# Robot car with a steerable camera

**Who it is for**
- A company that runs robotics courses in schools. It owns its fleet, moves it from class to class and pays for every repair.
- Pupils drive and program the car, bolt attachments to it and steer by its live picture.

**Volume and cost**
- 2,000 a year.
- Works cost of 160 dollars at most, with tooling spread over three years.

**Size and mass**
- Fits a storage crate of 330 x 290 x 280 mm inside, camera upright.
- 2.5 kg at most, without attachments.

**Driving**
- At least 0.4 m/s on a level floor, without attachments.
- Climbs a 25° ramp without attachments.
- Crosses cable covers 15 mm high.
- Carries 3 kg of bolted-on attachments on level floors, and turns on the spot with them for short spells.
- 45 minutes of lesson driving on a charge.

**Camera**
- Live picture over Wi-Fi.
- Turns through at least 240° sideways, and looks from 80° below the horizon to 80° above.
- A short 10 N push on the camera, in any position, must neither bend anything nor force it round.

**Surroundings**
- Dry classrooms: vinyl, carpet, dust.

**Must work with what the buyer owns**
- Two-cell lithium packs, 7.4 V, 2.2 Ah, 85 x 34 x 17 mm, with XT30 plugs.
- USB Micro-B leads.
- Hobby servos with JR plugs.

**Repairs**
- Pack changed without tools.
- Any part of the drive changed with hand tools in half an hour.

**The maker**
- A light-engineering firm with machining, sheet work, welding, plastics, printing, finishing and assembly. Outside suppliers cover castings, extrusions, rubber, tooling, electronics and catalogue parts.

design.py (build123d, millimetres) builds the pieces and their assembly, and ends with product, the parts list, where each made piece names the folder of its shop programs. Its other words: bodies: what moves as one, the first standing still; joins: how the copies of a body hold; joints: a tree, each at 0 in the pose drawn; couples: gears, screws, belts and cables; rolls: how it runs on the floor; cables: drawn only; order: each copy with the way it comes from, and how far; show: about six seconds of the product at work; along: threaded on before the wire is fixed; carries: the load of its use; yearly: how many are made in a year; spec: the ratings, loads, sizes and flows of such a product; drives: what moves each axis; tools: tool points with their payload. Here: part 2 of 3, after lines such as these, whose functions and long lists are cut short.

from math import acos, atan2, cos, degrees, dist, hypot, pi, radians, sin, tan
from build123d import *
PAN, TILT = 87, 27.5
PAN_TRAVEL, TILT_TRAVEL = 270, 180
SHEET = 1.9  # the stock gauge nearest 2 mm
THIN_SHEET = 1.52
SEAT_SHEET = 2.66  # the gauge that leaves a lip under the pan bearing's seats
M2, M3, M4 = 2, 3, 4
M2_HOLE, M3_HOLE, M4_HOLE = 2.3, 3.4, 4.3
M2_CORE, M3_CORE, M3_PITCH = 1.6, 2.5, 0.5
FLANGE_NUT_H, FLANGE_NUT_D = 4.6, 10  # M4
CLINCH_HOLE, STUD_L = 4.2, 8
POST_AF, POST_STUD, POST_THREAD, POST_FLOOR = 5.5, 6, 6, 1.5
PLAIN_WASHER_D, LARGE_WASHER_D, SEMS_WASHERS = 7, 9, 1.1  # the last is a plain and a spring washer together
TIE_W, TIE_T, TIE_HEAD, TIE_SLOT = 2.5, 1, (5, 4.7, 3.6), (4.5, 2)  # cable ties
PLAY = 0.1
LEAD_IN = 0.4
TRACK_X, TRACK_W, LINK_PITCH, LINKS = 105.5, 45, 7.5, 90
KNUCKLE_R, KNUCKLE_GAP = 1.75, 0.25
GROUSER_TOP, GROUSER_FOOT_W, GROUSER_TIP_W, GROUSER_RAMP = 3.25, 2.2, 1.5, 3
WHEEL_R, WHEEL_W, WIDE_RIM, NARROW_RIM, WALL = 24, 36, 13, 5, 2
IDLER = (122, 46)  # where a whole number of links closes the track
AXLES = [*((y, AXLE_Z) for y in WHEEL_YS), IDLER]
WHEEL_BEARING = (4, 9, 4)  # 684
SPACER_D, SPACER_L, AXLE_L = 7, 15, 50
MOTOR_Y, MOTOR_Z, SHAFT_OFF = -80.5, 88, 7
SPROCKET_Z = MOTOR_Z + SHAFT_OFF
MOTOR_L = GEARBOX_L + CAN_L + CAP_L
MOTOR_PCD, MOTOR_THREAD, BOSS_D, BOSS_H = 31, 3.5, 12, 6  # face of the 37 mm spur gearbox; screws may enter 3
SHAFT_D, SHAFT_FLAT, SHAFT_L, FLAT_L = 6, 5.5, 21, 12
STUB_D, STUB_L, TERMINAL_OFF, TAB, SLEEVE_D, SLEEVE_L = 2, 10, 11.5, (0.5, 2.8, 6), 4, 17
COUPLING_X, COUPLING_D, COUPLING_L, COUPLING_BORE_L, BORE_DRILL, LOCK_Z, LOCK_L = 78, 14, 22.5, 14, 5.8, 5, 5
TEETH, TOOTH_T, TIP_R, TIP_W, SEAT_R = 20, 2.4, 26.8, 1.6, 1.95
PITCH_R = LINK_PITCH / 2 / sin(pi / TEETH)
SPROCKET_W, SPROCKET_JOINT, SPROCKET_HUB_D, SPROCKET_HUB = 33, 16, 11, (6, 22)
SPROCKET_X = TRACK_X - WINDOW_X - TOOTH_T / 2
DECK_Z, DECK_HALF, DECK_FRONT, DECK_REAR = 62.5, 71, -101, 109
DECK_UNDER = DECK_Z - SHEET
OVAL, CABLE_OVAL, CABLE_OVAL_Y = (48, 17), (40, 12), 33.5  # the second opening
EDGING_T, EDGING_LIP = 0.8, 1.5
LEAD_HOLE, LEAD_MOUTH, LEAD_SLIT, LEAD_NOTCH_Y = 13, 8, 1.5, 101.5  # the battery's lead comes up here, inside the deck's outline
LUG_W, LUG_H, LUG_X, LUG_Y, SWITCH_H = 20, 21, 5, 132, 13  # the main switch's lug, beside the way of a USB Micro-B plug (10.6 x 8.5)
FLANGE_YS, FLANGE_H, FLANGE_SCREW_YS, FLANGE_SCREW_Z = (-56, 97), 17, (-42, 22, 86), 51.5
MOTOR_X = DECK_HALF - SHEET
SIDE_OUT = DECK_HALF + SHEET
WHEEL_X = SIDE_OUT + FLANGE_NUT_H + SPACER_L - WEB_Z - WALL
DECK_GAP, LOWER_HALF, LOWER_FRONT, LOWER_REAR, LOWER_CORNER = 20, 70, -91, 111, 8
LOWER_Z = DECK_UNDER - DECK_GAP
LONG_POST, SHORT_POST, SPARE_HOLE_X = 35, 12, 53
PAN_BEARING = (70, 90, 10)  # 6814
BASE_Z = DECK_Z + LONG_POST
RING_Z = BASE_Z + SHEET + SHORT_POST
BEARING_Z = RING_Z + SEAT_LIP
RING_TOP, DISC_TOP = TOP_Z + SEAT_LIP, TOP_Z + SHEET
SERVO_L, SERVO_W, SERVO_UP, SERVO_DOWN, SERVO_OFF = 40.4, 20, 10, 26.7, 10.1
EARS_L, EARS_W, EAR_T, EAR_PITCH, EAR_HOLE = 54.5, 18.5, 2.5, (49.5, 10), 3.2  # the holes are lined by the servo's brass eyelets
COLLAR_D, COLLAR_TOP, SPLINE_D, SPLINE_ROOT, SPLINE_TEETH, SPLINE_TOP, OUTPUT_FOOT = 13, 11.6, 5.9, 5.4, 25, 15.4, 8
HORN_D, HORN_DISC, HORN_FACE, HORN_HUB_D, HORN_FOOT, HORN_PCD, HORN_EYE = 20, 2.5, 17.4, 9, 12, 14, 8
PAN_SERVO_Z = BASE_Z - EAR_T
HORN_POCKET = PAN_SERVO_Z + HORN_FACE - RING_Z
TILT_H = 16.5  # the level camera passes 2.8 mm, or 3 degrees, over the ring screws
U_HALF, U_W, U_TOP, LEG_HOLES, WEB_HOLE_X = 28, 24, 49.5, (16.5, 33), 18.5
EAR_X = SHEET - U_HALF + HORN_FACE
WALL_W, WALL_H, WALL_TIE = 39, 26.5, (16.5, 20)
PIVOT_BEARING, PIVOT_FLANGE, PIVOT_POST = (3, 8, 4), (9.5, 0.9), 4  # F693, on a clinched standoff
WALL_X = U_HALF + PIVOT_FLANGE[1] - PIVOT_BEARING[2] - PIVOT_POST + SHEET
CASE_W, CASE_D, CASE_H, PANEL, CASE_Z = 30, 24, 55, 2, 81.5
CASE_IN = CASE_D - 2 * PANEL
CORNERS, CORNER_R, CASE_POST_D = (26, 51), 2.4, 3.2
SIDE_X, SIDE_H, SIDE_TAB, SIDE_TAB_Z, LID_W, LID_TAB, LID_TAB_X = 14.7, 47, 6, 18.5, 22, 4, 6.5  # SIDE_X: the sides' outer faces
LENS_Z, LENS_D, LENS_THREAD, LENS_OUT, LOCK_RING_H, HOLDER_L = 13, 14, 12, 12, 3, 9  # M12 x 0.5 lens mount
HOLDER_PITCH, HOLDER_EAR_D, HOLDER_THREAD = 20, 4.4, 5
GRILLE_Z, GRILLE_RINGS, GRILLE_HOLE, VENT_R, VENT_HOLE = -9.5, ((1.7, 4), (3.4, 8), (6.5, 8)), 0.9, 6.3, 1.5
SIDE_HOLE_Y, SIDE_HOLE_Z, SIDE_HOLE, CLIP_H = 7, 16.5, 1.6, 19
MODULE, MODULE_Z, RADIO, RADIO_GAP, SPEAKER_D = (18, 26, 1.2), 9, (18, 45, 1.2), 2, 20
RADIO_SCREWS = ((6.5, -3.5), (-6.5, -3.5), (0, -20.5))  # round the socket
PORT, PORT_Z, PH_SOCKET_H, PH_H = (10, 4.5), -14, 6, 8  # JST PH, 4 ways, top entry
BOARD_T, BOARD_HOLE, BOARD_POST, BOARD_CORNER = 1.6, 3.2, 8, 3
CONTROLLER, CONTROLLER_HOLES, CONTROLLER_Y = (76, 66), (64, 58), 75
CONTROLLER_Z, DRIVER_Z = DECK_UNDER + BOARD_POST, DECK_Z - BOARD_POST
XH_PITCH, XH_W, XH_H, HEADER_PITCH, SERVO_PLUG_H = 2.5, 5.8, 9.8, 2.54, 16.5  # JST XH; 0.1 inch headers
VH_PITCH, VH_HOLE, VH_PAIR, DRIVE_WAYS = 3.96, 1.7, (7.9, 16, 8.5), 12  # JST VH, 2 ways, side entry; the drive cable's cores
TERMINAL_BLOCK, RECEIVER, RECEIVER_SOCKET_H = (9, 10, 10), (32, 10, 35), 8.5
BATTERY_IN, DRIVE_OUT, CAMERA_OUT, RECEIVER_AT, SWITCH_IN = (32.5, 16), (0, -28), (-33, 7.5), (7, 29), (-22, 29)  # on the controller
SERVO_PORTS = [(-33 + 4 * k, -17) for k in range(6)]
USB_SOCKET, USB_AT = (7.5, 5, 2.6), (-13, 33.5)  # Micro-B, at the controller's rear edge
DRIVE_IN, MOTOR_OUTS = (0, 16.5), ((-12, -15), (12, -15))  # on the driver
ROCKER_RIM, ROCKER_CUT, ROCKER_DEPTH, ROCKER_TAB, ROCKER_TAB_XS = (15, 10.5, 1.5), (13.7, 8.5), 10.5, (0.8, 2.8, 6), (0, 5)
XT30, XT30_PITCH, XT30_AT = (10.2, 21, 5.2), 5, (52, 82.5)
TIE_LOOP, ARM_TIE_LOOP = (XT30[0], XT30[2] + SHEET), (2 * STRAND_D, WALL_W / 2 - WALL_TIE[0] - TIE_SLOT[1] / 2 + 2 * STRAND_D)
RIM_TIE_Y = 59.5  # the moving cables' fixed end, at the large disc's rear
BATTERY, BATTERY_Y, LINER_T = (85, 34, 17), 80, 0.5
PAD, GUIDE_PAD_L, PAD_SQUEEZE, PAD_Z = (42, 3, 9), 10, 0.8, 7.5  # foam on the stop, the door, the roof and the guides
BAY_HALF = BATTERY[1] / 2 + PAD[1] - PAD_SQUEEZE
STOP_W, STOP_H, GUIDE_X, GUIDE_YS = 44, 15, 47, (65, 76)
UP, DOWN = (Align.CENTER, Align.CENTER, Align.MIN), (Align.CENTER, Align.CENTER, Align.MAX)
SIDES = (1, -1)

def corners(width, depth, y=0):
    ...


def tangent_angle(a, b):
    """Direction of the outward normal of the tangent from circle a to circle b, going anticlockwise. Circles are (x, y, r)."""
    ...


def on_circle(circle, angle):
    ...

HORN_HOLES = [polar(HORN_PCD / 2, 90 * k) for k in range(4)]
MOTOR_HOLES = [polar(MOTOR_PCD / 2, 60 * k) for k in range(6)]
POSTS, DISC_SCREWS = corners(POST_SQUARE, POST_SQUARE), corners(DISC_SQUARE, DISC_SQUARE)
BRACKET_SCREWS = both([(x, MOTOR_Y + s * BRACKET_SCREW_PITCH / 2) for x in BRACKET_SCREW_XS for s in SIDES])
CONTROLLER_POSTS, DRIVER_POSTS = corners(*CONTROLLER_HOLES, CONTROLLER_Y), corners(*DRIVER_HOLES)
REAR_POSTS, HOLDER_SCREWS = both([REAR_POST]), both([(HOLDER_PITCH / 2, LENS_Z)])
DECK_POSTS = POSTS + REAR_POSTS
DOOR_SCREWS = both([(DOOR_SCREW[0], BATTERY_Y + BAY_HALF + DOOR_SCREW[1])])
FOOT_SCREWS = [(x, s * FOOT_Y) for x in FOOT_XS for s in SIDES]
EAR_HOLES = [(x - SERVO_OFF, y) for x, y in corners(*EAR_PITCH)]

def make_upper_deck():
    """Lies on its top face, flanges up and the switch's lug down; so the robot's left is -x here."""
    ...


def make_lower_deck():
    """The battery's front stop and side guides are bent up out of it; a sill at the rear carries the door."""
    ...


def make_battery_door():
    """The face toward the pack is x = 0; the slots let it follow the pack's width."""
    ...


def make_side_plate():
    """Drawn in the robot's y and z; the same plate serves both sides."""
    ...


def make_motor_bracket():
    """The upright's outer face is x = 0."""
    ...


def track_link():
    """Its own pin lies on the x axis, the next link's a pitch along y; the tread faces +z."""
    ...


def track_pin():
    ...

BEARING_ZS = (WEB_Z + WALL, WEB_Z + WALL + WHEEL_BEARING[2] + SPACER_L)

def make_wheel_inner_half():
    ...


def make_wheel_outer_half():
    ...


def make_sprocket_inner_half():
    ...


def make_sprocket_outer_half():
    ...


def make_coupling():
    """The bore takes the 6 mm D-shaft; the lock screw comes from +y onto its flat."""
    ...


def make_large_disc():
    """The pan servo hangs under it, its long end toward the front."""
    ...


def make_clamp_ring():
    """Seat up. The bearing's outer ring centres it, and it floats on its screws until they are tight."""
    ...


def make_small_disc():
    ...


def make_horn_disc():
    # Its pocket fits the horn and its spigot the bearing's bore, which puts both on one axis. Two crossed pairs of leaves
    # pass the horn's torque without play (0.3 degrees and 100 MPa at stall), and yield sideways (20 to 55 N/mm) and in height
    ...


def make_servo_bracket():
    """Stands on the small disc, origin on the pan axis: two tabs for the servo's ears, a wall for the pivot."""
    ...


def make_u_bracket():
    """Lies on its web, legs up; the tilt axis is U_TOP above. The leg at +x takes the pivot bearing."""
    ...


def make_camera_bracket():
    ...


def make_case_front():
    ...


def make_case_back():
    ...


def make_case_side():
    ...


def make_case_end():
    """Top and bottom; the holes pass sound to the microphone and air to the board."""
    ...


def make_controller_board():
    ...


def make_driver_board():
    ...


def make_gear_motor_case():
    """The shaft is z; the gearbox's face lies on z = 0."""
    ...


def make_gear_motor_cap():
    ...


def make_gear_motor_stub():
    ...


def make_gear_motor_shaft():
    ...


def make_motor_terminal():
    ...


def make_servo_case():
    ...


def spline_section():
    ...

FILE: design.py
def make_servo_output():
    spline = spline_section()
    with BuildPart() as output:
        with Locations((0, 0, OUTPUT_FOOT)):
            Cylinder(SPLINE_D / 2, HORN_FOOT - OUTPUT_FOOT, align=UP)
        extrude(spline, amount=SPLINE_TOP - HORN_FOOT)
        with Locations((0, 0, SPLINE_TOP)):
            Cylinder(M3 / 2, 2 * M3, align=DOWN, mode=Mode.SUBTRACT)
    return output.part


def make_servo_horn():
    spline = spline_section()
    with BuildPart() as horn:
        with Locations((0, 0, HORN_FACE)):
            Cylinder(HORN_D / 2, HORN_DISC, align=DOWN)
            Cylinder(HORN_HUB_D / 2, HORN_FACE - HORN_FOOT, align=DOWN)
            Hole(BOARD_HOLE / 2)
            with Locations(HORN_HOLES):
                Hole(M3 / 2)
        extrude(spline, amount=SPLINE_TOP - HORN_FOOT, mode=Mode.SUBTRACT)
    return horn.part


def sleeve(bore, outside, length):
    with BuildPart() as tube:
        Cylinder(outside / 2, length, align=UP)
        Hole(bore / 2)
    return tube.part


def make_inner_ring(bore, outside, width):
    return sleeve(bore, bore + 0.3 * (outside - bore), width)


def make_outer_ring(bore, outside, width, flange=None):
    """With its balls and shields, which lie below both faces."""
    section = outside - bore
    with BuildPart() as ring:
        Cylinder(outside / 2, width, align=UP)
        chamfer(ring.edges().filter_by(GeomType.CIRCLE), width / 25)
        if flange:
            Cylinder(flange[0] / 2, flange[1], align=UP)
        Hole((bore + 0.3 * section) / 2 + 0.03)
        with Locations((0, 0, 0), (0, 0, width)):
            Cylinder((outside - 0.3 * section) / 2, 0.8, mode=Mode.SUBTRACT)
    return ring.part


def make_camera_module():
    """In the front panel's axes; the lens holder is screwed against z = 0 by its ears, the sensor's board lies behind."""
    with BuildPart() as module:
        with BuildSketch(), Locations((0, LENS_Z)):
            RectangleRounded(LENS_D + 2, LENS_D + 2, 2)
            SlotCenterToCenter(HOLDER_PITCH, HOLDER_EAR_D)
        extrude(amount=-HOLDER_L)
        with Locations((0, MODULE_Z, -HOLDER_L)):
            Box(*MODULE, align=DOWN)
            Box(10, 4, MODULE[2] + 1.5, align=DOWN)  # the flat cable's socket
            with Locations((6.5, -8, 0)):  # microphone
                Cylinder(2, 1.5, align=UP)
        with Locations((0, LENS_Z, 0)):
            Cylinder(LENS_THREAD / 2, HOLDER_L - 1, align=DOWN, mode=Mode.SUBTRACT)
        with Locations(HOLDER_SCREWS):
            Cylinder(M2 / 2, HOLDER_THREAD, align=DOWN, mode=Mode.SUBTRACT)
    return module.part


def make_radio_module():
    """Its three soldered standoffs bear on the back panel's inside, z = 0."""
    with BuildPart() as module:
        with Locations((0, 0, RADIO_GAP)):
            Box(*RADIO, align=UP)
            with Locations((0, 11, 0)):  # shield can
                Box(16, 20, RADIO[2] + 2.5, align=UP)
            with Locations((0, -5, 0)):  # the flat cable's socket
                Box(8, 4, RADIO[2] + 1.5, align=UP)
        with Locations(*RADIO_SCREWS):
            Cylinder(1.8, RADIO_GAP, align=UP)
            Hole(M2 / 2)
    return module.part


def make_camera_connector():
    """The socket with the cable's keyed plug, standing on the back of the radio module."""
    with BuildPart() as connector:
        Box(*PORT, PH_SOCKET_H, align=DOWN)
        Box(PORT[0] - 1, PORT[1] - 1, PH_H, align=DOWN)
    return connector.part


def make_lens():
    """The front panel's outer face is z = 0."""
    with BuildPart() as lens:
        with Locations((0, 0, LENS_OUT)):
            Cylinder(LENS_D / 2, 5, align=DOWN)
        chamfer(lens.edges().filter_by(GeomType.CIRCLE), LEAD_IN)
        with Locations((0, 0, LENS_OUT)):
            Cylinder(LENS_THREAD / 2, LENS_OUT + PANEL + 5, align=DOWN)
            Cone(2.5, 5.3, 1.2, align=DOWN, mode=Mode.SUBTRACT)
        with Locations((0, 0, LENS_OUT - 4.6)):  # front element
            Sphere(4)
    return lens.part


def make_lock_ring():
    """Locks the focus."""
    with BuildPart() as ring:
        with BuildSketch():
            Circle(LENS_D / 2 + 1)
            Circle(LENS_THREAD / 2, mode=Mode.SUBTRACT)
            with PolarLocations(LENS_D / 2 + 1, 18):
                Circle(0.6, mode=Mode.SUBTRACT)
        extrude(amount=LOCK_RING_H)
    return ring.part


def make_speaker():
    with BuildPart() as speaker:
        Cylinder(SPEAKER_D / 2, 2, align=DOWN)
        Cylinder(SPEAKER_D / 4, 4, align=DOWN)
        Cylinder(SPEAKER_D / 2 - 1.6, 1, align=DOWN, mode=Mode.SUBTRACT)
    return speaker.part


def make_battery():
    with BuildPart() as battery:
        Box(*BATTERY, align=UP)
        fillet(battery.edges(), 2)
    return battery.part


def make_xt30_pair():
    with BuildPart() as pair:
        Box(*XT30, align=UP)
        chamfer(pair.edges().filter_by(Axis.Y).group_by(Axis.X)[0], 1.5)
    return pair.part


def make_edge_grommet():
    """Lines the cable opening; the deck's underside is z = 0."""
    with BuildPart() as grommet:
        with BuildSketch(Plane.XY.offset(-EDGING_T)):
            SlotOverall(*(size + 2 * EDGING_LIP for size in CABLE_OVAL))
            SlotOverall(*(size - 2 * EDGING_T for size in CABLE_OVAL), mode=Mode.SUBTRACT)
        extrude(amount=SHEET + 2 * EDGING_T)
        with BuildSketch():
            SlotOverall(*(size + 4 * EDGING_LIP for size in CABLE_OVAL))
            SlotOverall(*CABLE_OVAL, mode=Mode.SUBTRACT)
        extrude(amount=SHEET, mode=Mode.SUBTRACT)
    return grommet.part


def make_notch_grommet():
    """The battery's leads are pushed in through its slit; the deck's underside is z = 0."""
    with BuildPart() as grommet:
        Cylinder(LEAD_HOLE / 2, SHEET, align=UP)
        with Locations((0, 0, -EDGING_T), (0, 0, SHEET)):
            Cylinder(LEAD_HOLE / 2 + EDGING_LIP, EDGING_T, align=UP)
        Hole(LEAD_HOLE / 2 - EDGING_T)
        Box(LEAD_SLIT, LEAD_HOLE, LEAD_HOLE, align=(Align.CENTER, Align.MIN, Align.CENTER), mode=Mode.SUBTRACT)
    return grommet.part


def make_battery_liner():
    with BuildPart() as liner:
        Box(*BATTERY[:2], LINER_T, align=UP)
    return liner.part


def make_pad(length):
    with BuildPart() as pad:
        Box(length, *PAD[1:])
    return pad.part


def make_cable_tie(width, height):
    """Drawn tight round a bundle of that size, which runs along y; the head is on top."""
    with BuildPart() as tie:
        with BuildSketch(Plane.XZ):
            RectangleRounded(width + 2 * TIE_T, height + 2 * TIE_T, TIE_T)
            Rectangle(width, height, mode=Mode.SUBTRACT)
        extrude(amount=TIE_W / 2, both=True)
        with Locations((0, 0, height / 2)):
            Box(*TIE_HEAD, align=UP)
    return tie.part


def make_main_switch():
    """Its rim seats on z = 0."""
    length, width = ROCKER_CUT[0] - 2 * PLAY, ROCKER_CUT[1] - 2 * PLAY
    with BuildPart() as switch:
        Box(*ROCKER_RIM, align=UP)
        fillet(switch.edges().filter_by(Axis.Z), 1)
        Box(length, width, ROCKER_DEPTH, align=DOWN)
        with BuildSketch(Plane.XZ):  # snap wedges
            Polygon((length / 2, 0.2 - SHEET), (length / 2, -7), (length / 2 + 0.6, -SHEET - 0.5), align=None)
            mirror(about=Plane.YZ)
        extrude(amount=width / 4, both=True)
        with BuildSketch(Plane.XZ):  # rocker
            Polygon((-5.4, 0), (5.4, 0), (4.6, 3.7), (0, 1.9), (-5.4, 1.9), align=None)
        extrude(amount=width / 2 - 1, both=True)
        with Locations([(x, 0, -ROCKER_DEPTH) for x in ROCKER_TAB_XS]):
            Box(*ROCKER_TAB, align=DOWN)
    return switch.part


def make_vh_connector():
    """A JST VH socket with its latching plug, which enters from -y; the middle of the pin row is the origin."""
    with BuildPart() as connector:
        Box(*VH_PAIR[:2], VH_PAIR[2] - 2, align=(Align.CENTER, Align.MAX, Align.MIN))
        with Locations((0, -VH_PAIR[1] / 2, 0)):  # latch
            Box(VH_PITCH, VH_PAIR[1] - 4, VH_PAIR[2], align=UP)
    return connector.part


def make_xh_connector(ways, side_entry=False):
    """A JST XH socket with its keyed plug; the middle of its pin row is the origin. Side entry is from +y."""
    length = (ways + 1) * XH_PITCH
    with BuildPart() as connector:
        with Locations(Location((0, 0, XH_W / 2), (-90, 0, 0)) if side_entry else Location()):
            Box(length, XH_W, 7, align=UP)
            Box(length - 1.6, XH_W - 1.6, XH_H, align=UP)
    return connector.part


def make_servo_plug():
    with BuildPart() as plug:
        Box(HEADER_PITCH, 3 * HEADER_PITCH, SERVO_PLUG_H, align=UP)
        chamfer(plug.edges().filter_by(Axis.Z).group_by(Axis.X)[-1], 0.6)
    return plug.part


def make_terminal_block():
    with BuildPart() as block:
        Box(*TERMINAL_BLOCK, align=UP)
        chamfer(block.edges().filter_by(Axis.Y).group_by(Axis.Z)[-1], 1.5)
        with Locations((0, 0, TERMINAL_BLOCK[2])), GridLocations(0, TERMINAL_BLOCK[1] / 2, 1, 2):
            Cylinder(1.8, 1.5, align=DOWN, mode=Mode.SUBTRACT)
    return block.part


def make_usb_socket():
    """A Micro-B socket; the plug enters from +y."""
    width, depth, height = USB_SOCKET
    with BuildPart() as socket:
        Box(width, depth, height, align=(Align.CENTER, Align.MAX, Align.MIN))
        with Locations((0, 0, height / 2)):
            Box(width - 0.6, depth - 1, height - 0.8, align=(Align.CENTER, Align.MAX, Align.CENTER), mode=Mode.SUBTRACT)
            Box(width / 2, depth - 0.5, 0.6, align=(Align.CENTER, Align.MAX, Align.CENTER))  # tongue
    return socket.part


def make_receiver():
    with BuildPart() as receiver:
        with Locations((0, 0, RECEIVER_SOCKET_H)):
            Box(*RECEIVER, align=UP)
        fillet(receiver.edges(), 1.5)
        Box(6 * HEADER_PITCH, HEADER_PITCH, RECEIVER_SOCKET_H, align=UP)
    return receiver.part


# ======== Fasteners
def make_pan_screw(d, length):
    head_d, head_h = {M2: (4, 1.6), M3: (5.6, 2.4)}[d]  # ISO 7045
    with BuildPart() as screw:
        Cylinder(head_d / 2, head_h, align=UP)
        fillet(screw.edges().sort_by(Axis.Z)[-1], 0.55 * head_h)
        Cylinder(d / 2, length, align=DOWN)
        with BuildSketch(Plane.XY.offset(head_h)):
            Rectangle(head_d / 2, d / 4)
            Rectangle(d / 4, head_d / 2)
        extrude(amount=-0.6 * head_h, mode=Mode.SUBTRACT)
    return screw.part


def make_sems_screw(length, washer_d=PLAIN_WASHER_D):
    """An M3 pan head screw with captive spring and plain washers; the plain one bears on z = 0."""
    pan = make_pan_screw(M3, length)
    with BuildPart() as screw:
        with Locations((0, 0, SEMS_WASHERS)):
            add(pan)
        Cylinder(2.7, SEMS_WASHERS, align=UP)
        Cylinder(washer_d / 2, 0.5, align=UP)
    return screw.part


def make_wafer_screw(length):
    with BuildPart() as screw:  # M2, head 3.5 x 0.6
        Cylinder(1.75, 0.6, align=UP)
        fillet(screw.edges().sort_by(Axis.Z)[-1], 0.25)
        Cylinder(M2 / 2, length, align=DOWN)
        with BuildSketch(Plane.XY.offset(0.6)):
            Rectangle(1.7, 0.45)
            Rectangle(0.45, 1.7)
        extrude(amount=-0.5, mode=Mode.SUBTRACT)
    return screw.part


def make_button_screw(length):
    with BuildPart() as screw:  # ISO 7380 M3
        with BuildSketch(Plane.XZ):
            with BuildLine():
                Polyline((1.3, 1.65), (0, 1.65), (0, -length), (M3 / 2, -length), (M3 / 2, 0), (2.85, 0), (2.85, 0.25))
                RadiusArc((2.85, 0.25), (1.3, 1.65), -3)
            make_face()
        revolve(axis=Axis.Z)
        with BuildSketch(Plane.XY.offset(1.65)):
            RegularPolygon(1, 6, major_radius=False)
        extrude(amount=-1.1, mode=Mode.SUBTRACT)
    return screw.part


def make_axle_screw():
    with BuildPart() as screw:  # ISO 4762 M4
        Cylinder(3.5, M4, align=UP)
        Cylinder(M4 / 2, AXLE_L, align=DOWN)
        ends = screw.edges().filter_by(GeomType.CIRCLE).sort_by(Axis.Z)
        chamfer([ends[0], ends[-1]], LEAD_IN)
        with BuildSketch(Plane.XY.offset(M4)):
            RegularPolygon(1.5, 6, major_radius=False)
        extrude(amount=-2.2, mode=Mode.SUBTRACT)
    return screw.part


def make_nut(d):
    flats, height = {M2: (4, 1.6), M3: (5.5, 2.4), M4: (7, FLANGE_NUT_H)}[d]  # ISO 4032; M4 is the flange nut's hexagon
    with BuildPart() as nut:
        Cylinder(0.58 * flats, height, align=UP)
        chamfer(nut.edges().filter_by(GeomType.CIRCLE), 0.09 * flats)
        with BuildSketch():
            RegularPolygon(flats / 2, 6, major_radius=False)
            Circle(d / 2, mode=Mode.SUBTRACT)
        extrude(amount=height, mode=Mode.INTERSECT)
    return nut.part


def make_flange_nut():
    hexagon = make_nut(M4)
    with BuildPart() as nut:
        Cylinder(FLANGE_NUT_D / 2, 1.2, align=UP)
        chamfer(nut.edges().sort_by(Axis.Z)[-1], LEAD_IN)
        Hole(M4 / 2)
        add(hexagon)
    return nut.part


def make_thumb_screw():
    with BuildPart() as screw:  # DIN 464 M3 x 6
        Cylinder(M3 / 2, 6, align=DOWN)
        Cylinder(3, 5, align=UP)
        with BuildSketch(Plane.XY.offset(5)):
            Circle(6)
            with PolarLocations(6, 24):
                Circle(0.35, mode=Mode.SUBTRACT)
        extrude(amount=2.5)
    return screw.part


def make_clinch_stud():
    with BuildPart() as stud:
        Cylinder(M3 / 2, STUD_L, align=UP)
        chamfer(stud.edges().sort_by(Axis.Z)[-1], LEAD_IN)
    return stud.part


def make_clinch_nut():
    with BuildPart() as nut:
        Cylinder(6.3 / 2, 1.5, align=UP)
        Cylinder(CLINCH_HOLE / 2, 0.9, align=DOWN)
        Hole(M3 / 2)
    return nut.part


def make_post(length, stud=True):
    """An M3 hexagon standoff on z = 0, with a stud below or tapped right through."""
    with BuildPart() as post:
        with BuildSketch():
            RegularPolygon(POST_AF / 2, 6, major_radius=False, rotation=30)
        extrude(amount=length)
        if stud:
            Cylinder(M3 / 2, POST_STUD, align=DOWN)
        else:
            Hole(M3 / 2)
        with Locations((0, 0, length)):
            Cylinder(M3 / 2, min(POST_THREAD, length - POST_FLOOR), align=DOWN, mode=Mode.SUBTRACT)
    return post.part


# ======== Where the copies stand
def hinge_places(sag):
    """The pins (y, z), a pitch apart: from the top of the sprocket down the front, under the wheels, and back along the top run, which sags."""
    wrap = hypot(WHEEL_R + KNUCKLE_R, LINK_PITCH / 2) + 2 * PLAY
    wheels = [(MOTOR_Y, SPROCKET_Z, PITCH_R), (*AXLES[0], wrap), (*AXLES[-2], wrap), (*IDLER, wrap)]
    path, angle = [], 90
    for wheel, after in zip(wheels, wheels[1:] + wheels):
        sweep = (tangent_angle(wheel, after) - angle) % 360
        path += [on_circle(wheel, angle + sweep * k / 200) for k in range(201)]
        angle += sweep
    (y0, z0), (y1, z1) = path[-1], on_circle(wheels[0], angle)
    path += [(y0 + (y1 - y0) * k / 200, z0 + (z1 - z0) * k / 200 - sag * sin(pi * k / 200) ** 1.5) for k in range(1, 200)]
    path += [on_circle(wheels[0], angle + k / 2) for k in range(180)]
    path = [(y, max(z, GROUSER_TOP)) for y, z in path]
    pins, here = [path[0]], path[0]
    for ahead in path[1:]:
        while dist(pins[-1], ahead) >= LINK_PITCH and len(pins) <= LINKS:
            far = ahead
            for _ in range(30):
                middle = ((here[0] + far[0]) / 2, (here[1] + far[1]) / 2)
                here, far = (middle, far) if dist(pins[-1], middle) < LINK_PITCH else (here, middle)
            pins.append(here)
        here = ahead
    return pins


def closed_track():
    """The pins at the sag at which the last link meets the first pin."""
    taut, slack = 0, 30
    for _ in range(25):
        sag = (taut + slack) / 2
        pins = hinge_places(sag)
        taut, slack = (sag, slack) if pins[-1][0] < MOTOR_Y else (taut, sag)
    return pins


def link_places(side):
    """The right track is the left one turned round."""
    pins = closed_track()[::side]
    across = Vector(-side, 0, 0)
    return [Plane((side * TRACK_X, *a), across, across.cross(Vector(0, b[0] - a[0], b[1] - a[1]))).location for a, b in zip(pins, pins[1:])]


def make_track(side):
    link, pin = track_link(), track_pin()
    return Compound([place * part.solid() for place in link_places(side) for part in (link, pin)])


def outward(side, x, y, z):
    """Its z points away from the centre plane, its y up."""
    return Plane((side * x, y, z), (0, side, 0), (side, 0, 0)).location


def at(points, z, frame=Location(), flip=False):
    return [frame * Pos(x, y, z) * Rot(0, 180 * flip, 0) for x, y in points]


def along(frames, *zs, flip=False):
    return [frame * Pos(0, 0, z) * Rot(0, 180 * flip, 0) for frame in frames for z in zs]


HEAD = Pos(0, 0, DISC_TOP) * Rot(0, 0, PAN)
ARM = HEAD * Pos(0, SERVO_OFF, TILT_H) * Rot(-TILT, 0, 0)
CASE = ARM * Pos(0, 0, CASE_Z)
FRONT = CASE * Pos(0, -CASE_IN / 2, 0) * Rot(90, 0, 0)
BACK = FRONT * Pos(0, 0, -CASE_IN)
PAN_SERVO = Pos(0, 0, PAN_SERVO_Z) * Rot(0, 0, 90)
TILT_SERVO = HEAD * Plane((EAR_X, SERVO_OFF, TILT_H), (0, 1, 0), (-1, 0, 0)).location
OUTPUTS = [PAN_SERVO * Rot(0, 0, PAN), TILT_SERVO * Rot(0, 0, TILT)]
PIVOT = HEAD * outward(1, 0, SERVO_OFF, TILT_H)
MOTORS = [outward(s, MOTOR_X, MOTOR_Y, SPROCKET_Z) for s in SIDES]
DRIVES = [outward(s, 0, MOTOR_Y, SPROCKET_Z) * Rot(0, 0, s * 2.5 * 360 / TEETH) for s in SIDES]
WHEELS = [outward(s, WHEEL_X, y, z) for s in SIDES for y, z in AXLES]
FLANGE_SCREWS = [outward(s, SIDE_OUT, y, FLANGE_SCREW_Z) for s in SIDES for y in FLANGE_SCREW_YS]
CHEEK_SCREWS = [CASE * outward(s, SIDE_X, y, -SIDE_HOLE_Z) for s in SIDES for y in (-SIDE_HOLE_Y, SIDE_HOLE_Y)]
ON_CONTROLLER, ON_DRIVER = Pos(0, CONTROLLER_Y, CONTROLLER_Z + BOARD_T), Pos(0, 0, DRIVER_Z - BOARD_T) * Rot(0, 180, 0)
SWITCH = Pos(LUG_X, LUG_Y, DECK_UNDER + SWITCH_H) * Rot(-90, 0, 0)
PADS = [*(Pos(0, BATTERY_Y - s * (BAY_HALF - PAD[1] / 2), LOWER_Z + PAD_Z) for s in SIDES), Pos(0, sum(GUIDE_YS) / 2, DECK_UNDER - PAD[1] / 2) * Rot(90, 0, 0)]
RIM_TIE = Pos(0, RIM_TIE_Y, BASE_Z + SHEET - TIE_LOOP[1] / 2) * Rot(0, 0, 90)
ARM_TIE = HEAD * Pos(WALL_X - ARM_TIE_LOOP[0] / 2, WALL_TIE[0] + (TIE_SLOT[1] + ARM_TIE_LOOP[1]) / 2, WALL_TIE[1]) * Rot(-90, 0, 0)

if __name__ == "__main__":
    side_plate, motor_bracket, clamp_ring = make_side_plate(), make_motor_bracket(), make_clamp_ring()
    wheel_inner, wheel_outer, axle, spacer = make_wheel_inner_half(), make_wheel_outer_half(), make_axle_screw(), sleeve(M4_HOLE, SPACER_D, SPACER_L)
    inner_ring, outer_ring = make_inner_ring(*WHEEL_BEARING), make_outer_ring(*WHEEL_BEARING)
    sprocket_inner, sprocket_outer, coupling, sprocket_screw = make_sprocket_inner_half(), make_sprocket_outer_half(), make_coupling(), make_sems_screw(8, LARGE_WASHER_D)
    motor, cap, stub, shaft, terminal = make_gear_motor_case(), make_gear_motor_cap(), make_gear_motor_stub(), make_gear_motor_shaft(), make_motor_terminal()
    servo, output, horn, servo_plug, motor_connector = make_servo_case(), make_servo_output(), make_servo_horn(), make_servo_plug(), make_vh_connector()
    case_side, case_end, case_post = make_case_side(), make_case_end(), sleeve(M2, CASE_POST_D, CASE_IN)
    long_post, short_post, board_post, deck_post = make_post(LONG_POST), make_post(SHORT_POST), sleeve(M3, CLINCH_HOLE, BOARD_POST), make_post(DECK_GAP, stud=False)
    m3x5, m3x6, m3x8, m3x16 = (make_pan_screw(M3, n) for n in (LOCK_L, 6, 8, 16))
    m2x6, sems8, sems10, ring_screw = make_wafer_screw(6), make_sems_screw(8), make_sems_screw(10), make_button_screw(18)
    m2_nut, m3_nut, flange_nut, clinch_nut, stud = make_nut(M2), make_nut(M3), make_flange_nut(), make_clinch_nut(), make_clinch_stud()
    pad, guide_pad, tie = make_pad(PAD[0]), make_pad(GUIDE_PAD_L), make_cable_tie(*TIE_LOOP)
    assembly = Compound(children=[
        Pos(0, 0, DECK_Z) * Rot(0, 180, 0) * make_upper_deck(),  # Upper deck-1
        Pos(0, 0, LOWER_Z - SHEET) * make_lower_deck(),  # Lower deck-1
        *[Plane.YZ.offset(x).location * side_plate for x in (DECK_HALF, -SIDE_OUT)],  # Side plate
        *[p * m3x6 for p in FLANGE_SCREWS],  # Side screw, thread lock
        *[p * clinch_nut for p in along(FLANGE_SCREWS, -2 * SHEET, flip=True)],  # Side nut
        *[p * stud for p in at(REAR_POSTS, DECK_Z, flip=True)],  # Deck stud
        *[p * deck_post for p in at(DECK_POSTS, LOWER_Z)],  # Deck post
        *[p * sems8 for p in at(DECK_POSTS, LOWER_Z - SHEET, flip=True)],  # Deck screw
        *[Pos(s * DECK_HALF, MOTOR_Y, DECK_Z) * Rot(0, 0, 90 - 90 * s) * motor_bracket for s in SIDES],  # Motor bracket
        *[p * m3x8 for p in at(BRACKET_SCREWS, DECK_Z + SHEET)],  # Bracket screw, thread lock
        *[p * m3_nut for p in at(BRACKET_SCREWS, DECK_UNDER, flip=True)],  # Bracket nut
        *[p * motor for p in MOTORS],  # Gear motor
        *[p * cap for p in MOTORS],  # Gear motor end cap
        *[p * stub for p in MOTORS],  # Gear motor rear stub
        *[p * shaft for p in along(DRIVES, MOTOR_X)],  # Gear motor shaft
        *[p * Pos(0, s * TERMINAL_OFF - SHAFT_OFF, -MOTOR_L) * terminal for p in MOTORS for s in SIDES],  # Push-on terminal
        *[p * m3x6 for s in SIDES for p in at(MOTOR_HOLES, 0, outward(s, SIDE_OUT, MOTOR_Y, MOTOR_Z))],  # Gearbox screw, thread lock
        *[p * coupling for p in along(DRIVES, COUPLING_X)],  # Coupling
        *[p * Pos(0, SHAFT_FLAT - SHAFT_D / 2 + LOCK_L, COUPLING_X + LOCK_Z) * Rot(-90, 0, 0) * m3x5 for p in DRIVES],  # Lock screw, thread lock
        *[p * sprocket_inner for p in along(DRIVES, SPROCKET_X)],  # Sprocket inner half
        *[p * sprocket_outer for p in along(DRIVES, SPROCKET_X + SPROCKET_W, flip=True)],  # Sprocket outer half
        *[p * sprocket_screw for p in along(DRIVES, SPROCKET_X + SPROCKET_HUB[1])],  # Sprocket screw
        *[p * wheel_inner for p in WHEELS],  # Wheel inner half
        *[p * wheel_outer for p in WHEELS],  # Wheel outer half

        *[p * outer_ring for p in along(WHEELS, *BEARING_ZS)],  # Wheel bearing outer ring
        *[p * inner_ring for p in along(WHEELS, *BEARING_ZS)],  # Wheel bearing inner ring
        *[p * spacer for p in along(WHEELS, *(z - SPACER_L for z in BEARING_ZS))],  # Axle spacer
        *[p * axle for p in along(WHEELS, BEARING_ZS[1] + WHEEL_BEARING[2])],  # Axle screw, thread lock
        *[p * flange_nut for p in along(WHEELS, SIDE_OUT - WHEEL_X)],  # Axle outer nut
        *[p * flange_nut for p in along(WHEELS, DECK_HALF - WHEEL_X, flip=True)],  # Axle inner nut
        make_track(1),  # Left track-1
        make_track(-1),  # Right track-1
        *[p * long_post for p in at(POSTS, DECK_Z)],  # Long post
        Pos(0, 0, BASE_Z) * make_large_disc(),  # Large disc-1
        *[p * short_post for p in at(POSTS, BASE_Z + SHEET)],  # Short post
        *[p * clamp_ring for p in (Pos(0, 0, RING_Z), Pos(0, 0, RING_TOP) * Rot(0, 180, 0))],  # Clamp ring
        *[p * ring_screw for p in at(POSTS, RING_TOP)],  # Ring screw, thread lock
        Pos(0, 0, BEARING_Z) * make_outer_ring(*PAN_BEARING),  # Pan bearing outer ring-1
        Pos(0, 0, BEARING_Z) * make_inner_ring(*PAN_BEARING),  # Pan bearing inner ring-1
        *[p * servo for p in (PAN_SERVO, TILT_SERVO)],  # Servo case
        *[p * output for p in OUTPUTS],  # Servo output
        *[p * horn for p in OUTPUTS],  # Horn
        *[p * m3x6 for p in along(OUTPUTS, HORN_FACE)],  # Spline screw, thread lock
        *[p * m3x5 for frame, grip in zip(OUTPUTS, (SEAT_SHEET - HORN_POCKET, SHEET)) for p in at(HORN_HOLES, HORN_FACE + grip, frame)],  # Horn screw, thread lock
        *[p * sems10 for p in at(EAR_HOLES, EAR_T + SHEET, PAN_SERVO) + at(EAR_HOLES, EAR_T, TILT_SERVO)],  # Ear screw
        *[p * m3_nut for p in at(EAR_HOLES, 0, PAN_SERVO, flip=True) + at(EAR_HOLES, -SHEET, TILT_SERVO, flip=True)],  # Ear nut
        Pos(0, 0, RING_Z) * Rot(0, 0, PAN) * make_horn_disc(),  # Horn disc-1
        *[p * clinch_nut for p in at(DISC_SCREWS, RING_Z - DISC_TOP, HEAD, flip=True)],  # Clinch nut
        HEAD * Pos(0, 0, -SHEET) * make_small_disc(),  # Small disc-1
        *[p * m3x16 for p in at(DISC_SCREWS, 0, HEAD)],  # Disc screw, thread lock
        HEAD * make_servo_bracket(),  # Servo bracket-1
        *[p * m3x6 for p in at(FOOT_SCREWS, SHEET, HEAD)],  # Foot screw, thread lock
        *[p * clinch_nut for p in at(FOOT_SCREWS, -SHEET, HEAD, flip=True)],  # Foot nut
        ARM * Pos(0, 0, U_TOP) * Rot(180, 0, 0) * make_u_bracket(),  # U-bracket-1
        *[p * make_outer_ring(*PIVOT_BEARING, PIVOT_FLANGE) for p in along([PIVOT], U_HALF + PIVOT_FLANGE[1], flip=True)],  # Pivot bearing outer ring
        *[p * make_inner_ring(*PIVOT_BEARING) for p in along([PIVOT], U_HALF + PIVOT_FLANGE[1], flip=True)],  # Pivot bearing inner ring
        PIVOT * Pos(0, 0, WALL_X - SHEET) * sleeve(M3, CLINCH_HOLE, PIVOT_POST),  # Pivot spacer-1
        PIVOT * Pos(0, 0, U_HALF + PIVOT_FLANGE[1]) * m3x8,  # Pivot screw, thread lock-1
        ARM * Pos(0, 0, U_TOP) * make_camera_bracket(),  # Camera bracket-1
        ARM * Pos(0, 0, U_TOP + THIN_SHEET) * sems8,  # Mount screw-1
        ARM * Pos(0, 0, U_TOP - SHEET) * Rot(0, 180, 0) * m3_nut,  # Mount nut-1
        *[p * m2x6 for p in at(HORN_HOLES[::2], U_TOP + THIN_SHEET, ARM)],  # Steady screw
        *[CASE * Plane.YZ.offset(x).location * case_side for x in (SIDE_X - PANEL, -SIDE_X)],  # Case side
        *[p * m2x6 for p in along(CHEEK_SCREWS, THIN_SHEET)],  # Cheek screw
        *[p * m2_nut for p in along(CHEEK_SCREWS, -PANEL, flip=True)],  # Cheek nut
        *[CASE * Pos(0, 0, (s * CORNERS[1] - PANEL) / 2) * case_end for s in SIDES],  # Case end
        FRONT * make_case_front(),  # Case front-1
        FRONT * Pos(0, 0, -CASE_IN - PANEL) * make_case_back(),  # Case back-1
        *[p * case_post for p in at(corners(*CORNERS), -CASE_IN, FRONT)],  # Case post
        *[p * m2x6 for p in at(corners(*CORNERS), PANEL, FRONT) + at(corners(*CORNERS), -CASE_IN - PANEL, FRONT, flip=True)],  # Case screw
        FRONT * make_camera_module(),  # Camera module-1
        *[p * m2x6 for p in at(HOLDER_SCREWS, PANEL, FRONT) + at(RADIO_SCREWS, -PANEL, BACK, flip=True)],  # Module screw
        BACK * make_radio_module(),  # Radio module-1
        BACK * Pos(0, PORT_Z, RADIO_GAP) * make_camera_connector(),  # Camera connector-1
        FRONT * Pos(0, LENS_Z, PANEL) * make_lock_ring(),  # Lock ring-1
        FRONT * Pos(0, LENS_Z, PANEL) * make_lens(),  # Lens-1
        FRONT * Pos(0, GRILLE_Z, 0) * make_speaker(),  # Speaker-1
        *[p * board_post for p in at(CONTROLLER_POSTS, DECK_UNDER) + at(DRIVER_POSTS, DECK_Z, flip=True)],  # Board post
        Pos(0, CONTROLLER_Y, CONTROLLER_Z) * make_controller_board(),  # Controller board-1
        ON_DRIVER * Pos(0, 0, -BOARD_T) * make_driver_board(),  # Driver board-1
        *[p * m3x6 for p in at(CONTROLLER_POSTS, CONTROLLER_Z + BOARD_T) + at(DRIVER_POSTS, DRIVER_Z - BOARD_T, flip=True)],  # Board screw
        ON_CONTROLLER * Pos(*BATTERY_IN) * make_terminal_block(),  # Terminal block-1
        ON_CONTROLLER * Pos(*DRIVE_OUT) * make_xh_connector(DRIVE_WAYS),  # Drive connector-1
        ON_CONTROLLER * Pos(*CAMERA_OUT) * Rot(0, 0, 90) * make_xh_connector(4),  # Serial connector-1
        ON_CONTROLLER * Pos(*SWITCH_IN) * make_xh_connector(2),  # Switch connector-1
        ON_CONTROLLER * Pos(*USB_AT) * make_usb_socket(),  # USB socket-1
        SWITCH * make_main_switch(),  # Main switch-1
        *[p * servo_plug for p in at(SERVO_PORTS[:2], 0, ON_CONTROLLER)],  # PWM plug
        ON_CONTROLLER * Pos(*RECEIVER_AT) * make_receiver(),  # Gamepad receiver-1
        ON_DRIVER * Pos(*DRIVE_IN) * make_xh_connector(DRIVE_WAYS, True),  # Input connector-1
        *[p * motor_connector for p in at(MOTOR_OUTS, 0, ON_DRIVER)],  # Output connector
        Pos(0, BATTERY_Y, LOWER_Z) * make_battery_liner(),  # Bay liner-1
        *[p * pad for p in PADS],  # Battery pad
        *[Pos(s * (GUIDE_X - SHEET - PAD[1] / 2), sum(GUIDE_YS) / 2, LOWER_Z + PAD_Z) * Rot(0, 0, 90) * guide_pad for s in SIDES],  # Guide pad
        Pos(0, BATTERY_Y, LOWER_Z + LINER_T) * make_battery(),  # Battery-1
        Pos(0, BATTERY_Y + BAY_HALF, LOWER_Z) * Rot(0, 0, 90) * make_battery_door(),  # Battery door-1
        *[p * make_thumb_screw() for p in at(DOOR_SCREWS, LOWER_Z + SHEET)],  # Thumb screw
        *[p * clinch_nut for p in at(DOOR_SCREWS, LOWER_Z - SHEET, flip=True)],  # Door nut
        Pos(*XT30_AT, DECK_Z) * make_xt30_pair(),  # Supply connector-1
        Pos(0, CABLE_OVAL_Y, DECK_UNDER) * make_edge_grommet(),  # Edge grommet-1
        Pos(XT30_AT[0], LEAD_NOTCH_Y, DECK_UNDER) * make_notch_grommet(),  # Notch grommet-1
        *[p * tie for p in (Pos(XT30_AT[0], XT30_AT[1] - XT30[1] / 4, DECK_UNDER + TIE_LOOP[1] / 2), RIM_TIE)],  # Cable tie
        ARM_TIE * make_cable_tie(*ARM_TIE_LOOP),  # Head cable tie-1
    ])


# ======== Product
def copies(piece, count, first=1):
    return [f"{piece}-{k}" for k in range(first, first + count)]


def point(frame, x=0, y=0, z=0):
    return [round(v, 4) for v in (frame * Pos(x, y, z)).position]


def way(frame, x, y, z):
    return [round(v, 6) for v in (frame * Pos(x, y, z)).position - frame.position]


def thread(d, start, end, male=False):
    return {"male": male, "d": d, "pitch": {M2: 0.4, M3: M3_PITCH, M4: 0.7, LENS_THREAD: 0.5}[d], "from": list(start), "to": list(end)}


def tapped(d, points, z0, z1):
    return [thread(d, (x, y, z0), (x, y, z1)) for x, y in points]


def made(folder, material="aluminium 5052-H32", finish="#202022 anodised", **more):
    return {"folder": folder, "material": material, "finish": finish, **more}


def unit(name, material, finish, grams, **more):
    return {"bought": name, "material": material, "finish": finish, "grams": grams, **more}


def standoff(length, grams):
    threads = [thread(M3, (0, 0, 0), (0, 0, -POST_STUD), True), *tapped(M3, [(0, 0)], length, max(length - POST_THREAD, POST_FLOOR))]
    return unit(f"male-female hexagon standoff M3 x {length} + 6, 5.5 across flats, brass", "brass", "brass", grams, threads=threads)


def sems(length, washers="plain washers"):
    return unit(f"sems screw M3 x {length}, pan head with captive spring and {washers}", "steel", "zinc steel", 1, threads=[thread(M3, (0, 0, 0), (0, 0, SEMS_WASHERS - length), True)])


def put(names, direction, travel=30, **more):
    return {"put": [names] if isinstance(names, str) else names, "from": list(direction), "travel": travel, **more}


def via(body, frame, place, direction):
    return [body, point(frame, *place), way(frame, *direction)]


GEAR_MOTOR = "gear motor 37 mm, 7.4 V, 200 rpm, 0.18 N m, 30:1 spur gearbox, with suppression capacitor"
SERVO = "hobby servo standard 60 g, digital, metal gears, potentiometer, 6 V, 270 deg, 1.47 N m"
PAN_BEARING_NAME, PIVOT_BEARING_NAME = "thin section ball bearing 6814-2RS, 70 x 90 x 10, 11.9 kN", "flanged ball bearing F693-2Z, 3 x 8 x 4"
ABOVE, BELOW, REAR, WORLD = (0, 0, 1), (0, 0, -1), (0, 1, 0), Location()
ARM_UP, ARM_FRONT, ARM_BACK, HORN_SIDE, PIVOT_SIDE = (way(ARM, *v) for v in (ABOVE, (0, -1, 0), (0, 1, 0), (-1, 0, 0), (1, 0, 0)))
HANDS, TRACKS = {1: "left", -1: "right"}, ["Left track-1", "Right track-1"]
WHEEL_NAMES = [f"{HANDS[s]} {name}" for s in SIDES for name in ("wheel 1", "wheel 2", "wheel 3", "wheel 4", "idler")]

pieces = {
    **{name: made(name.lower().replace(" ", "_").replace("-", "_")) for name in (
        "Upper deck", "Lower deck", "Battery door", "Side plate", "Motor bracket", "Large disc", "Clamp ring", "Small disc", "Horn disc", "Servo bracket")},
    "U-bracket": made("u_bracket", threads=tapped(M2, HORN_HOLES[::2], 0, SHEET)),
    "Camera bracket": made("camera_bracket", finish="white paint"),
    **{f"Case {name}": made(f"case_{name}", "acrylic", "white plastic") for name in ("front", "back", "side", "end")},
    "Coupling": made("coupling", "aluminium 6061-T6", "#2c323c anodised"),
    **{f"Sprocket {name} half": made(f"sprocket_{name}_half", "ABS", "#2c323c plastic") for name in ("inner", "outer")},
    **{f"Wheel {name} half": made(f"wheel_{name}_half", "ABS", "black plastic") for name in ("inner", "outer")},
    **{f"{hand} track": unit("model tank track chain, 45 wide, 7.5 pitch, 90 links on steel pins", "acetal (POM)", "black plastic", 150) for hand in ("Left", "Right")},
    "Controller board": made("controller_board", "FR4", "black"),
    "Driver board": made("driver_board", "FR4", "black"),
    "Gear motor": unit(GEAR_MOTOR, "steel", "zinc steel", 142, threads=tapped(M3, [(x, y - SHAFT_OFF) for x, y in MOTOR_HOLES], 0, -MOTOR_THREAD)),
    "Gear motor end cap": unit(GEAR_MOTOR, "PA6", "black plastic", 6),
    "Gear motor rear stub": unit(GEAR_MOTOR, "steel", "steel", 0.3),
    "Gear motor shaft": unit(GEAR_MOTOR, "steel", "steel", 7),
    "Push-on terminal": unit("push-on terminal 2.8 x 0.5 with clear sleeve", "brass", "zinc steel", 0.4),
    "Servo case": unit(SERVO, "pa6, glass-filled", "black plastic", 58.8),
    "Servo output": unit(SERVO, "brass", "brass", 1.2, threads=tapped(M3, [(0, 0)], SPLINE_TOP, SPLINE_TOP - 2 * M3)),
    "Horn": unit("disc horn 25T, 20 mm, four M3 on PCD 14", "aluminium", "aluminium", 2, threads=tapped(M3, HORN_HOLES, HORN_FACE, HORN_FACE - HORN_DISC)),
    "Pan bearing outer ring": unit(PAN_BEARING_NAME, "bearing steel", "#34363a steel", 85),
    "Pan bearing inner ring": unit(PAN_BEARING_NAME, "bearing steel", "ground steel", 50),
    "Pivot bearing outer ring": unit(PIVOT_BEARING_NAME, "bearing steel", "ground steel", 0.7),
    "Pivot bearing inner ring": unit(PIVOT_BEARING_NAME, "bearing steel", "ground steel", 0.25),
    "Wheel bearing outer ring": {"bought": "BEARING 684"},
    "Wheel bearing inner ring": {"bought": "BEARING 684"},
    "Axle spacer": unit("aluminium round spacer M4 x 15, plain, outside 7", "aluminium", "black", 1),
    "Pivot spacer": {"bought": "STANDOFF M3x4"},
    "Long post": standoff(LONG_POST, 7.7),
    "Short post": standoff(SHORT_POST, 2.6),
    "Board post": {"bought": "STANDOFF M3x8"},
    "Deck stud": {"bought": "STUD M3x8"},
    "Deck post": unit("hexagon standoff M3 x 20, female-female, 5.5 across flats, brass", "brass", "brass", 3.5, threads=tapped(M3, [(0, 0)], 0, DECK_GAP)),
    "Case post": unit("round standoff M2 x 20, tapped through, outside 3.2, brass", "brass", "brass", 0.9, threads=tapped(M2, [(0, 0)], 0, CASE_IN)),
    "Camera module": unit("camera module 720p, 5 V 0.7 W, with microphone and M12 holder", "FR4", "black plastic", 4,
                          threads=tapped(LENS_THREAD, [(0, LENS_Z)], 0, 1 - HOLDER_L) + tapped(M2, HOLDER_SCREWS, 0, -HOLDER_THREAD)),
    "Radio module": unit("Wi-Fi video module, 7.4 V 1.3 W, with serial link and three M2 standoffs", "FR4", "black plastic", 5, threads=tapped(M2, RADIO_SCREWS, 0, RADIO_GAP + RADIO[2])),
    "Camera connector": unit("JST PH 4-way socket with keyed plug, 2 A a contact", "PA6", "white plastic", 0.5),
    "Lock ring": unit("lens lock nut M12 x 0.5, knurled", "PC", "black plastic", 0.3, threads=tapped(LENS_THREAD, [(0, 0)], 0, LOCK_RING_H)),
    "Lens": unit("board lens M12 x 0.5, 3.6 mm", "PC", "black plastic", 4, threads=[thread(LENS_THREAD, (0, 0, LOCK_RING_H + 2), (0, 0, -PANEL - 5), True)]),
    "Speaker": unit("film speaker, 20 mm round, 8 ohm 0.5 W", "zinc steel", "black", 2.5),
    # The pack is charged through its own plug, in the robot or out of it; its board balances the cells and cuts a short in its leads
    "Battery": unit("lithium polymer battery 2S, 7.4 V 2.2 Ah, with protection board and thermistor", "lithium polymer", "blue plastic", 110),
    "Battery pad": unit("self-adhesive foam tape, 9 x 3, 42 long", "foam", "black foam", 0.2),
    "Guide pad": unit("self-adhesive foam tape, 9 x 3, 10 long", "foam", "black foam", 0.05),
    "Bay liner": unit("self-adhesive insulating film, 0.5 mm", "PET", "black plastic", 2),
    "Cable tie": unit("cable tie 2.5 x 100, nylon, 80 N", "pa66", "black plastic", 0.3, flexible=True),
    "Head cable tie": unit("cable tie 2.5 x 60, nylon, 80 N", "pa66", "black plastic", 0.2, flexible=True),
    "Main switch": unit("rectangular rocker switch 15 x 10.5, cut-out 13.5 x 8.5, 1-pole, 3 A", "pa66", "red plastic", 1.9),
    "Supply connector": unit("XT30 keyed plug and socket, 15 A", "PA6", "black plastic", 2),
    "Edge grommet": unit("rubber edge grommet strip for 2 mm sheet, 94 long", "rubber", "black rubber", 1),
    "Notch grommet": unit("split rubber grommet for a 13 mm hole in 2 mm sheet", "rubber", "black rubber", 0.4),
    "Terminal block": unit("screw terminal block, 2 ways, 5 mm pitch, 15 A", "PA6", "blue plastic", 2),
    "Drive connector": unit("JST XH 12-way upright socket with keyed plug, 3 A a contact", "PA6", "white plastic", 1.8),
    "Serial connector": unit("JST XH 4-way upright socket with keyed plug, 3 A a contact", "PA6", "white plastic", 0.7),
    "Input connector": unit("JST XH 12-way side-entry socket with keyed plug, 3 A a contact", "PA6", "white plastic", 1.8),
    "Output connector": unit("JST VH 2-way side-entry socket with keyed latching plug, 10 A a contact", "PA6", "white plastic", 1.2),
    "Switch connector": unit("JST XH 2-way upright socket with keyed plug, 3 A a contact", "PA6", "white plastic", 0.4),
    "USB socket": unit("USB Micro-B socket with soldered shell legs, 1 A a contact", "steel", "zinc steel", 0.4),
    "PWM plug": unit("3-pin header 2.54 with JR plug, 3 A", "PA6", "black plastic", 0.6),  # it has no key; plus is the middle pin, so reversing it does no harm
    "Gamepad receiver": unit("2.4 GHz gamepad receiver module, 3.3 V 0.1 W, on a 6-pin socket", "ABS", "black plastic", 12),
    "Axle screw, thread lock": {"bought": "ISO4762 M4x50", "finish": "zinc steel"},  # class 8.8
    "Pivot screw, thread lock": {"bought": "ISO7045 M3x8"},
    "Disc screw, thread lock": {"bought": "ISO7045 M3x16"},  # these and the ring screws clamp beside the bearing's rings: 0.3 N m
    "Ring screw, thread lock": {"bought": "ISO7380 M3x18", "finish": "zinc steel"},  # low heads, over which the fully tilted camera passes
    "Board screw": {"bought": "ISO7045 M3x6"},
    **{f"{name} nut": {"bought": "CLINCH M3"} for name in ("Clinch", "Side", "Foot", "Door")},
    "Cheek nut": {"bought": "ISO4032 M2"},
    "Ear screw": sems(10),
    "Sprocket screw": sems(8, "large washers, nylon patch"),
    "Thumb screw": unit("knurled thumb screw M3 x 6, with collar, head 12 x 7.5", "stainless steel 303", "stainless steel", 3.5, threads=[thread(M3, (0, 0, 0), (0, 0, -6), True)]),
    **{f"{name} screw": sems(8) for name in ("Deck", "Mount")},
    "Bracket screw, thread lock": {"bought": "ISO7045 M3x8"},
    **{f"{name} screw, thread lock": {"bought": "ISO7045 M3x6"} for name in ("Side", "Foot", "Spline", "Gearbox")},  # the last enter 2.2, at most 2.6
    **{f"{name} screw, thread lock": {"bought": "ISO7045 M3x5"} for name in ("Lock", "Horn")},
    **{f"{name} screw": unit("wafer head screw M2 x 6, head 3.5 x 0.6, nylon patch", "steel", "zinc steel", 0.17, threads=[thread(M2, (0, 0, 0), (0, 0, -6), True)])
       for name in ("Steady", "Cheek", "Case", "Module")},
    **{f"{name} nut": {"bought": "ISO4032 M3"} for name in ("Bracket", "Ear", "Mount")},
    **{f"Axle {name} nut": unit("serrated flange nut M4, class 8, zinc plated", "steel, class 8", "zinc steel", 1.46, threads=tapped(M4, [(0, 0)], 0, FLANGE_NUT_H))
       for name in ("inner", "outer")},
}

bodies = {
    "chassis": ["Upper deck-1"],
    "turntable": ["Servo output-1", "Horn-1", "Spline screw, thread lock-1", *copies("Horn screw, thread lock", 4), "Horn disc-1", *copies("Clinch nut", 4), "Pan bearing inner ring-1",
                  "Small disc-1", *copies("Disc screw, thread lock", 4), "Servo bracket-1", *copies("Foot screw, thread lock", 4), *copies("Foot nut", 4), "Servo case-2",
                  *copies("Ear screw", 4, 5), *copies("Ear nut", 4, 5), "Pivot bearing inner ring-1", "Pivot spacer-1", "Pivot screw, thread lock-1", "Head cable tie-1"],
    "arm": ["Servo output-2", "Horn-2", "Spline screw, thread lock-2", *copies("Horn screw, thread lock", 4, 5), "U-bracket-1", "Pivot bearing outer ring-1", "Camera bracket-1",
            "Mount screw-1", "Mount nut-1", *copies("Steady screw", 2), *copies("Case side", 2), *copies("Cheek screw", 4), *copies("Cheek nut", 4),
            *copies("Case end", 2), "Case front-1", "Case back-1", *copies("Case post", 4), *copies("Case screw", 8), "Camera module-1",
            "Radio module-1", *copies("Module screw", 5), "Camera connector-1", "Lock ring-1", "Lens-1", "Speaker-1"],
    **{f"{HANDS[s]} sprocket": [f"{piece}-{k}" for piece in ("Gear motor shaft", "Coupling", "Lock screw, thread lock", "Sprocket inner half", "Sprocket outer half",
                                                           "Sprocket screw")] for k, s in enumerate(SIDES, 1)},
    **{name: [f"Wheel inner half-{k}", f"Wheel outer half-{k}", *copies("Wheel bearing outer ring", 2, 2 * k - 1)] for k, name in enumerate(WHEEL_NAMES, 1)},
}

joints = [
    # The controller limits pan and tilt, from zeros that are trimmed and stored at the final test; there are no stops outside the servos
    {"name": "pan", "type": "hinge", "on": "chassis", "moves": "turntable", "at": point(HEAD), "axis": ABOVE, "range": [-PAN_TRAVEL / 2 - PAN, PAN_TRAVEL / 2 - PAN]},
    {"name": "tilt", "type": "hinge", "on": "turntable", "moves": "arm", "at": point(ARM), "axis": HORN_SIDE, "range": [-TILT_TRAVEL / 2 - TILT, TILT_TRAVEL / 2 - TILT]},
    *({"name": f"{HANDS[s]} sprocket", "type": "hinge", "on": "chassis", "moves": f"{HANDS[s]} sprocket", "at": [s * TRACK_X, MOTOR_Y, SPROCKET_Z], "axis": [1, 0, 0]} for s in SIDES),
    *({"name": name, "type": "hinge", "on": "chassis", "moves": name, "at": point(frame, z=WHEEL_W / 2), "axis": [1, 0, 0]} for name, frame in zip(WHEEL_NAMES, WHEELS)),
]

ON_CONTROLLER_PARTS = ["Terminal block-1", "Drive connector-1", "Serial connector-1", "Switch connector-1", "USB socket-1", *copies("PWM plug", 2), "Gamepad receiver-1"]
ON_DRIVER_PARTS = ["Input connector-1", *copies("Output connector", 2)]
joins = [
    *(join for k in range(1, len(WHEELS) + 1) for join in (
        [f"Wheel outer half-{k}", f"Wheel inner half-{k}", "press"],
        [f"Wheel bearing outer ring-{2 * k - 1}", f"Wheel inner half-{k}", "press"],
        [f"Wheel bearing outer ring-{2 * k}", f"Wheel outer half-{k}", "press"])),
    *([f"Push-on terminal-{k}", f"Gear motor end cap-{(k + 1) // 2}", "press"] for k in range(1, 5)),  # spring contacts, which pull off by hand
    *([nut, "Horn disc-1", "press"] for nut in copies("Clinch nut", 4)),
    *([nut, "Small disc-1", "press"] for nut in copies("Foot nut", 4)),
    *([nut, "Lower deck-1", "press"] for nut in copies("Door nut", 2)),
    *([part, "Upper deck-1", "press"] for part in copies("Side nut", 6) + copies("Board post", 8) + copies("Deck stud", 2)),
    ["Pivot spacer-1", "Servo bracket-1", "press"],
    ["Pivot bearing outer ring-1", "U-bracket-1", "press"],
    *([part, "Lower deck-1", "glue"] for part in ("Bay liner-1", "Battery pad-1", *copies("Guide pad", 2))),  # film and foam, by their own adhesive backs
    ["Battery pad-2", "Battery door-1", "glue"], ["Battery pad-3", "Upper deck-1", "glue"],
    *([grommet, "Upper deck-1", "snap"] for grommet in ("Edge grommet-1", "Notch grommet-1")),  # their rubber lips spring over the sheet's edge
    ["Main switch-1", "Upper deck-1", "snap"],
    ["Cable tie-1", "Supply connector-1", "tie"], ["Cable tie-1", "Upper deck-1", "tie"], ["Cable tie-2", "Large disc-1", "tie"], ["Head cable tie-1", "Servo bracket-1", "tie"],
    ["Speaker-1", "Case front-1", "glue"],
    ["Camera connector-1", "Radio module-1", "solder"],
    *([part, "Controller board-1", "solder"] for part in ON_CONTROLLER_PARTS),
    *([part, "Driver board-1", "solder"] for part in ON_DRIVER_PARTS),
]


def wheel_steps(k, out, inward):
    bearing = lambda n: [f"Wheel bearing outer ring-{n}", f"Wheel bearing inner ring-{n}"]
    return [
        {"group": f"wheel {k}", "steps": [
            {"put": [f"Wheel inner half-{k}"]}, put(bearing(2 * k - 1), inward), put(f"Wheel outer half-{k}", out), put(f"Axle spacer-{2 * k}", out),
            put(bearing(2 * k), out), put(f"Axle screw, thread lock-{k}", out, 65), put(f"Axle spacer-{2 * k - 1}", inward, 35), put(f"Axle outer nut-{k}", inward)]},
        put(f"@wheel {k}", out), put(f"Axle inner nut-{k}", inward, 12)]


def side_steps(k, side):
    out, inward = (side, 0, 0), (-side, 0, 0)
    return [
        {"put": [f"{piece}-{k}" for piece in ("Gear motor", "Gear motor end cap", "Gear motor rear stub", "Gear motor shaft")], "path": [[-side * (SHAFT_L + 1), 0, 0], [0, -60, 0]]},
        put(f"Side plate-{k}", out), put(copies("Gearbox screw, thread lock", 6, 6 * k - 5), out), put(copies("Side screw, thread lock", 3, 3 * k - 2), out)]


def running_gear_steps(k, side):
    out, inward = (side, 0, 0), (-side, 0, 0)
    return [
        put(f"Coupling-{k}", out), put(f"Lock screw, thread lock-{k}", way(DRIVES[k - 1], 0, 1, 0)),
        *(put(f"Sprocket {name}-{k}", out) for name in ("inner half", "outer half", "screw")),
        *(step for n in range(len(AXLES)) for step in wheel_steps((k - 1) * len(AXLES) + n + 1, out, inward))]


order = [
    {"put": ["Upper deck-1"]}, put(copies("Side nut", 3), (-1, 0, 0), 8), put(copies("Side nut", 3, 4), (1, 0, 0), 8),
    put(copies("Board post", 4), BELOW), put(copies("Board post", 4, 5) + copies("Deck stud", 2), ABOVE),
    put(["Edge grommet-1", "Notch grommet-1"], ABOVE), put("Main switch-1", REAR), put("Battery pad-3", BELOW),
    put(copies("Motor bracket", 2), ABOVE), put(copies("Bracket screw, thread lock", 8), ABOVE), put(copies("Bracket nut", 8), BELOW),
    put(copies("Long post", 4), ABOVE), put(copies("Deck post", 6), BELOW),
    *side_steps(1, 1), *side_steps(2, -1),
    {"group": "controller", "steps": [{"put": ["Controller board-1"]}, put(ON_CONTROLLER_PARTS, ABOVE)]},
    put("@controller", ABOVE), put(copies("Board screw", 4), ABOVE),
    {"group": "driver", "steps": [{"put": ["Driver board-1"]}, put(ON_DRIVER_PARTS, BELOW)]},
    put("@driver", BELOW, 60), put(copies("Board screw", 4, 5), BELOW),
    # The drive cable, the motors' leads and the switch's lead are plugged in here, while the deck is open above and below
    put(copies("Push-on terminal", 2), (-1, 0, 0), 8), put(copies("Push-on terminal", 2, 3), (1, 0, 0), 8),
    put("Supply connector-1", ABOVE), {"put": ["Cable tie-1"], "in_place": "tied"},
    {"group": "lower deck", "steps": [{"put": ["Lower deck-1"]}, put(copies("Door nut", 2), BELOW), put("Bay liner-1", ABOVE), put("Battery pad-1", REAR),
                                      put("Guide pad-1", (-1, 0, 0)), put("Guide pad-2", (1, 0, 0))]},
    put("@lower deck", BELOW, 60), put(copies("Deck screw", 6), BELOW),  # it carries no wiring, and later slides out at the rear
    *running_gear_steps(1, 1), *running_gear_steps(2, -1),
    {"put": TRACKS, "in_place": "wound"},  # laid round open, closed by the last pin, and tensioned at the idler's slot
    {"group": "pan drive", "steps": [
        {"put": ["Large disc-1"]}, put(["Servo case-1", "Servo output-1"], BELOW), put(copies("Ear screw", 4), ABOVE),
        put(copies("Ear nut", 4), BELOW, 8), put("Horn-1", ABOVE), put("Spline screw, thread lock-1", ABOVE)]},
    put("@pan drive", ABOVE, 60), put(copies("Short post", 4), ABOVE),
    {"group": "horn disc", "steps": [{"put": ["Horn disc-1"]}, put(copies("Clinch nut", 4), BELOW)]},
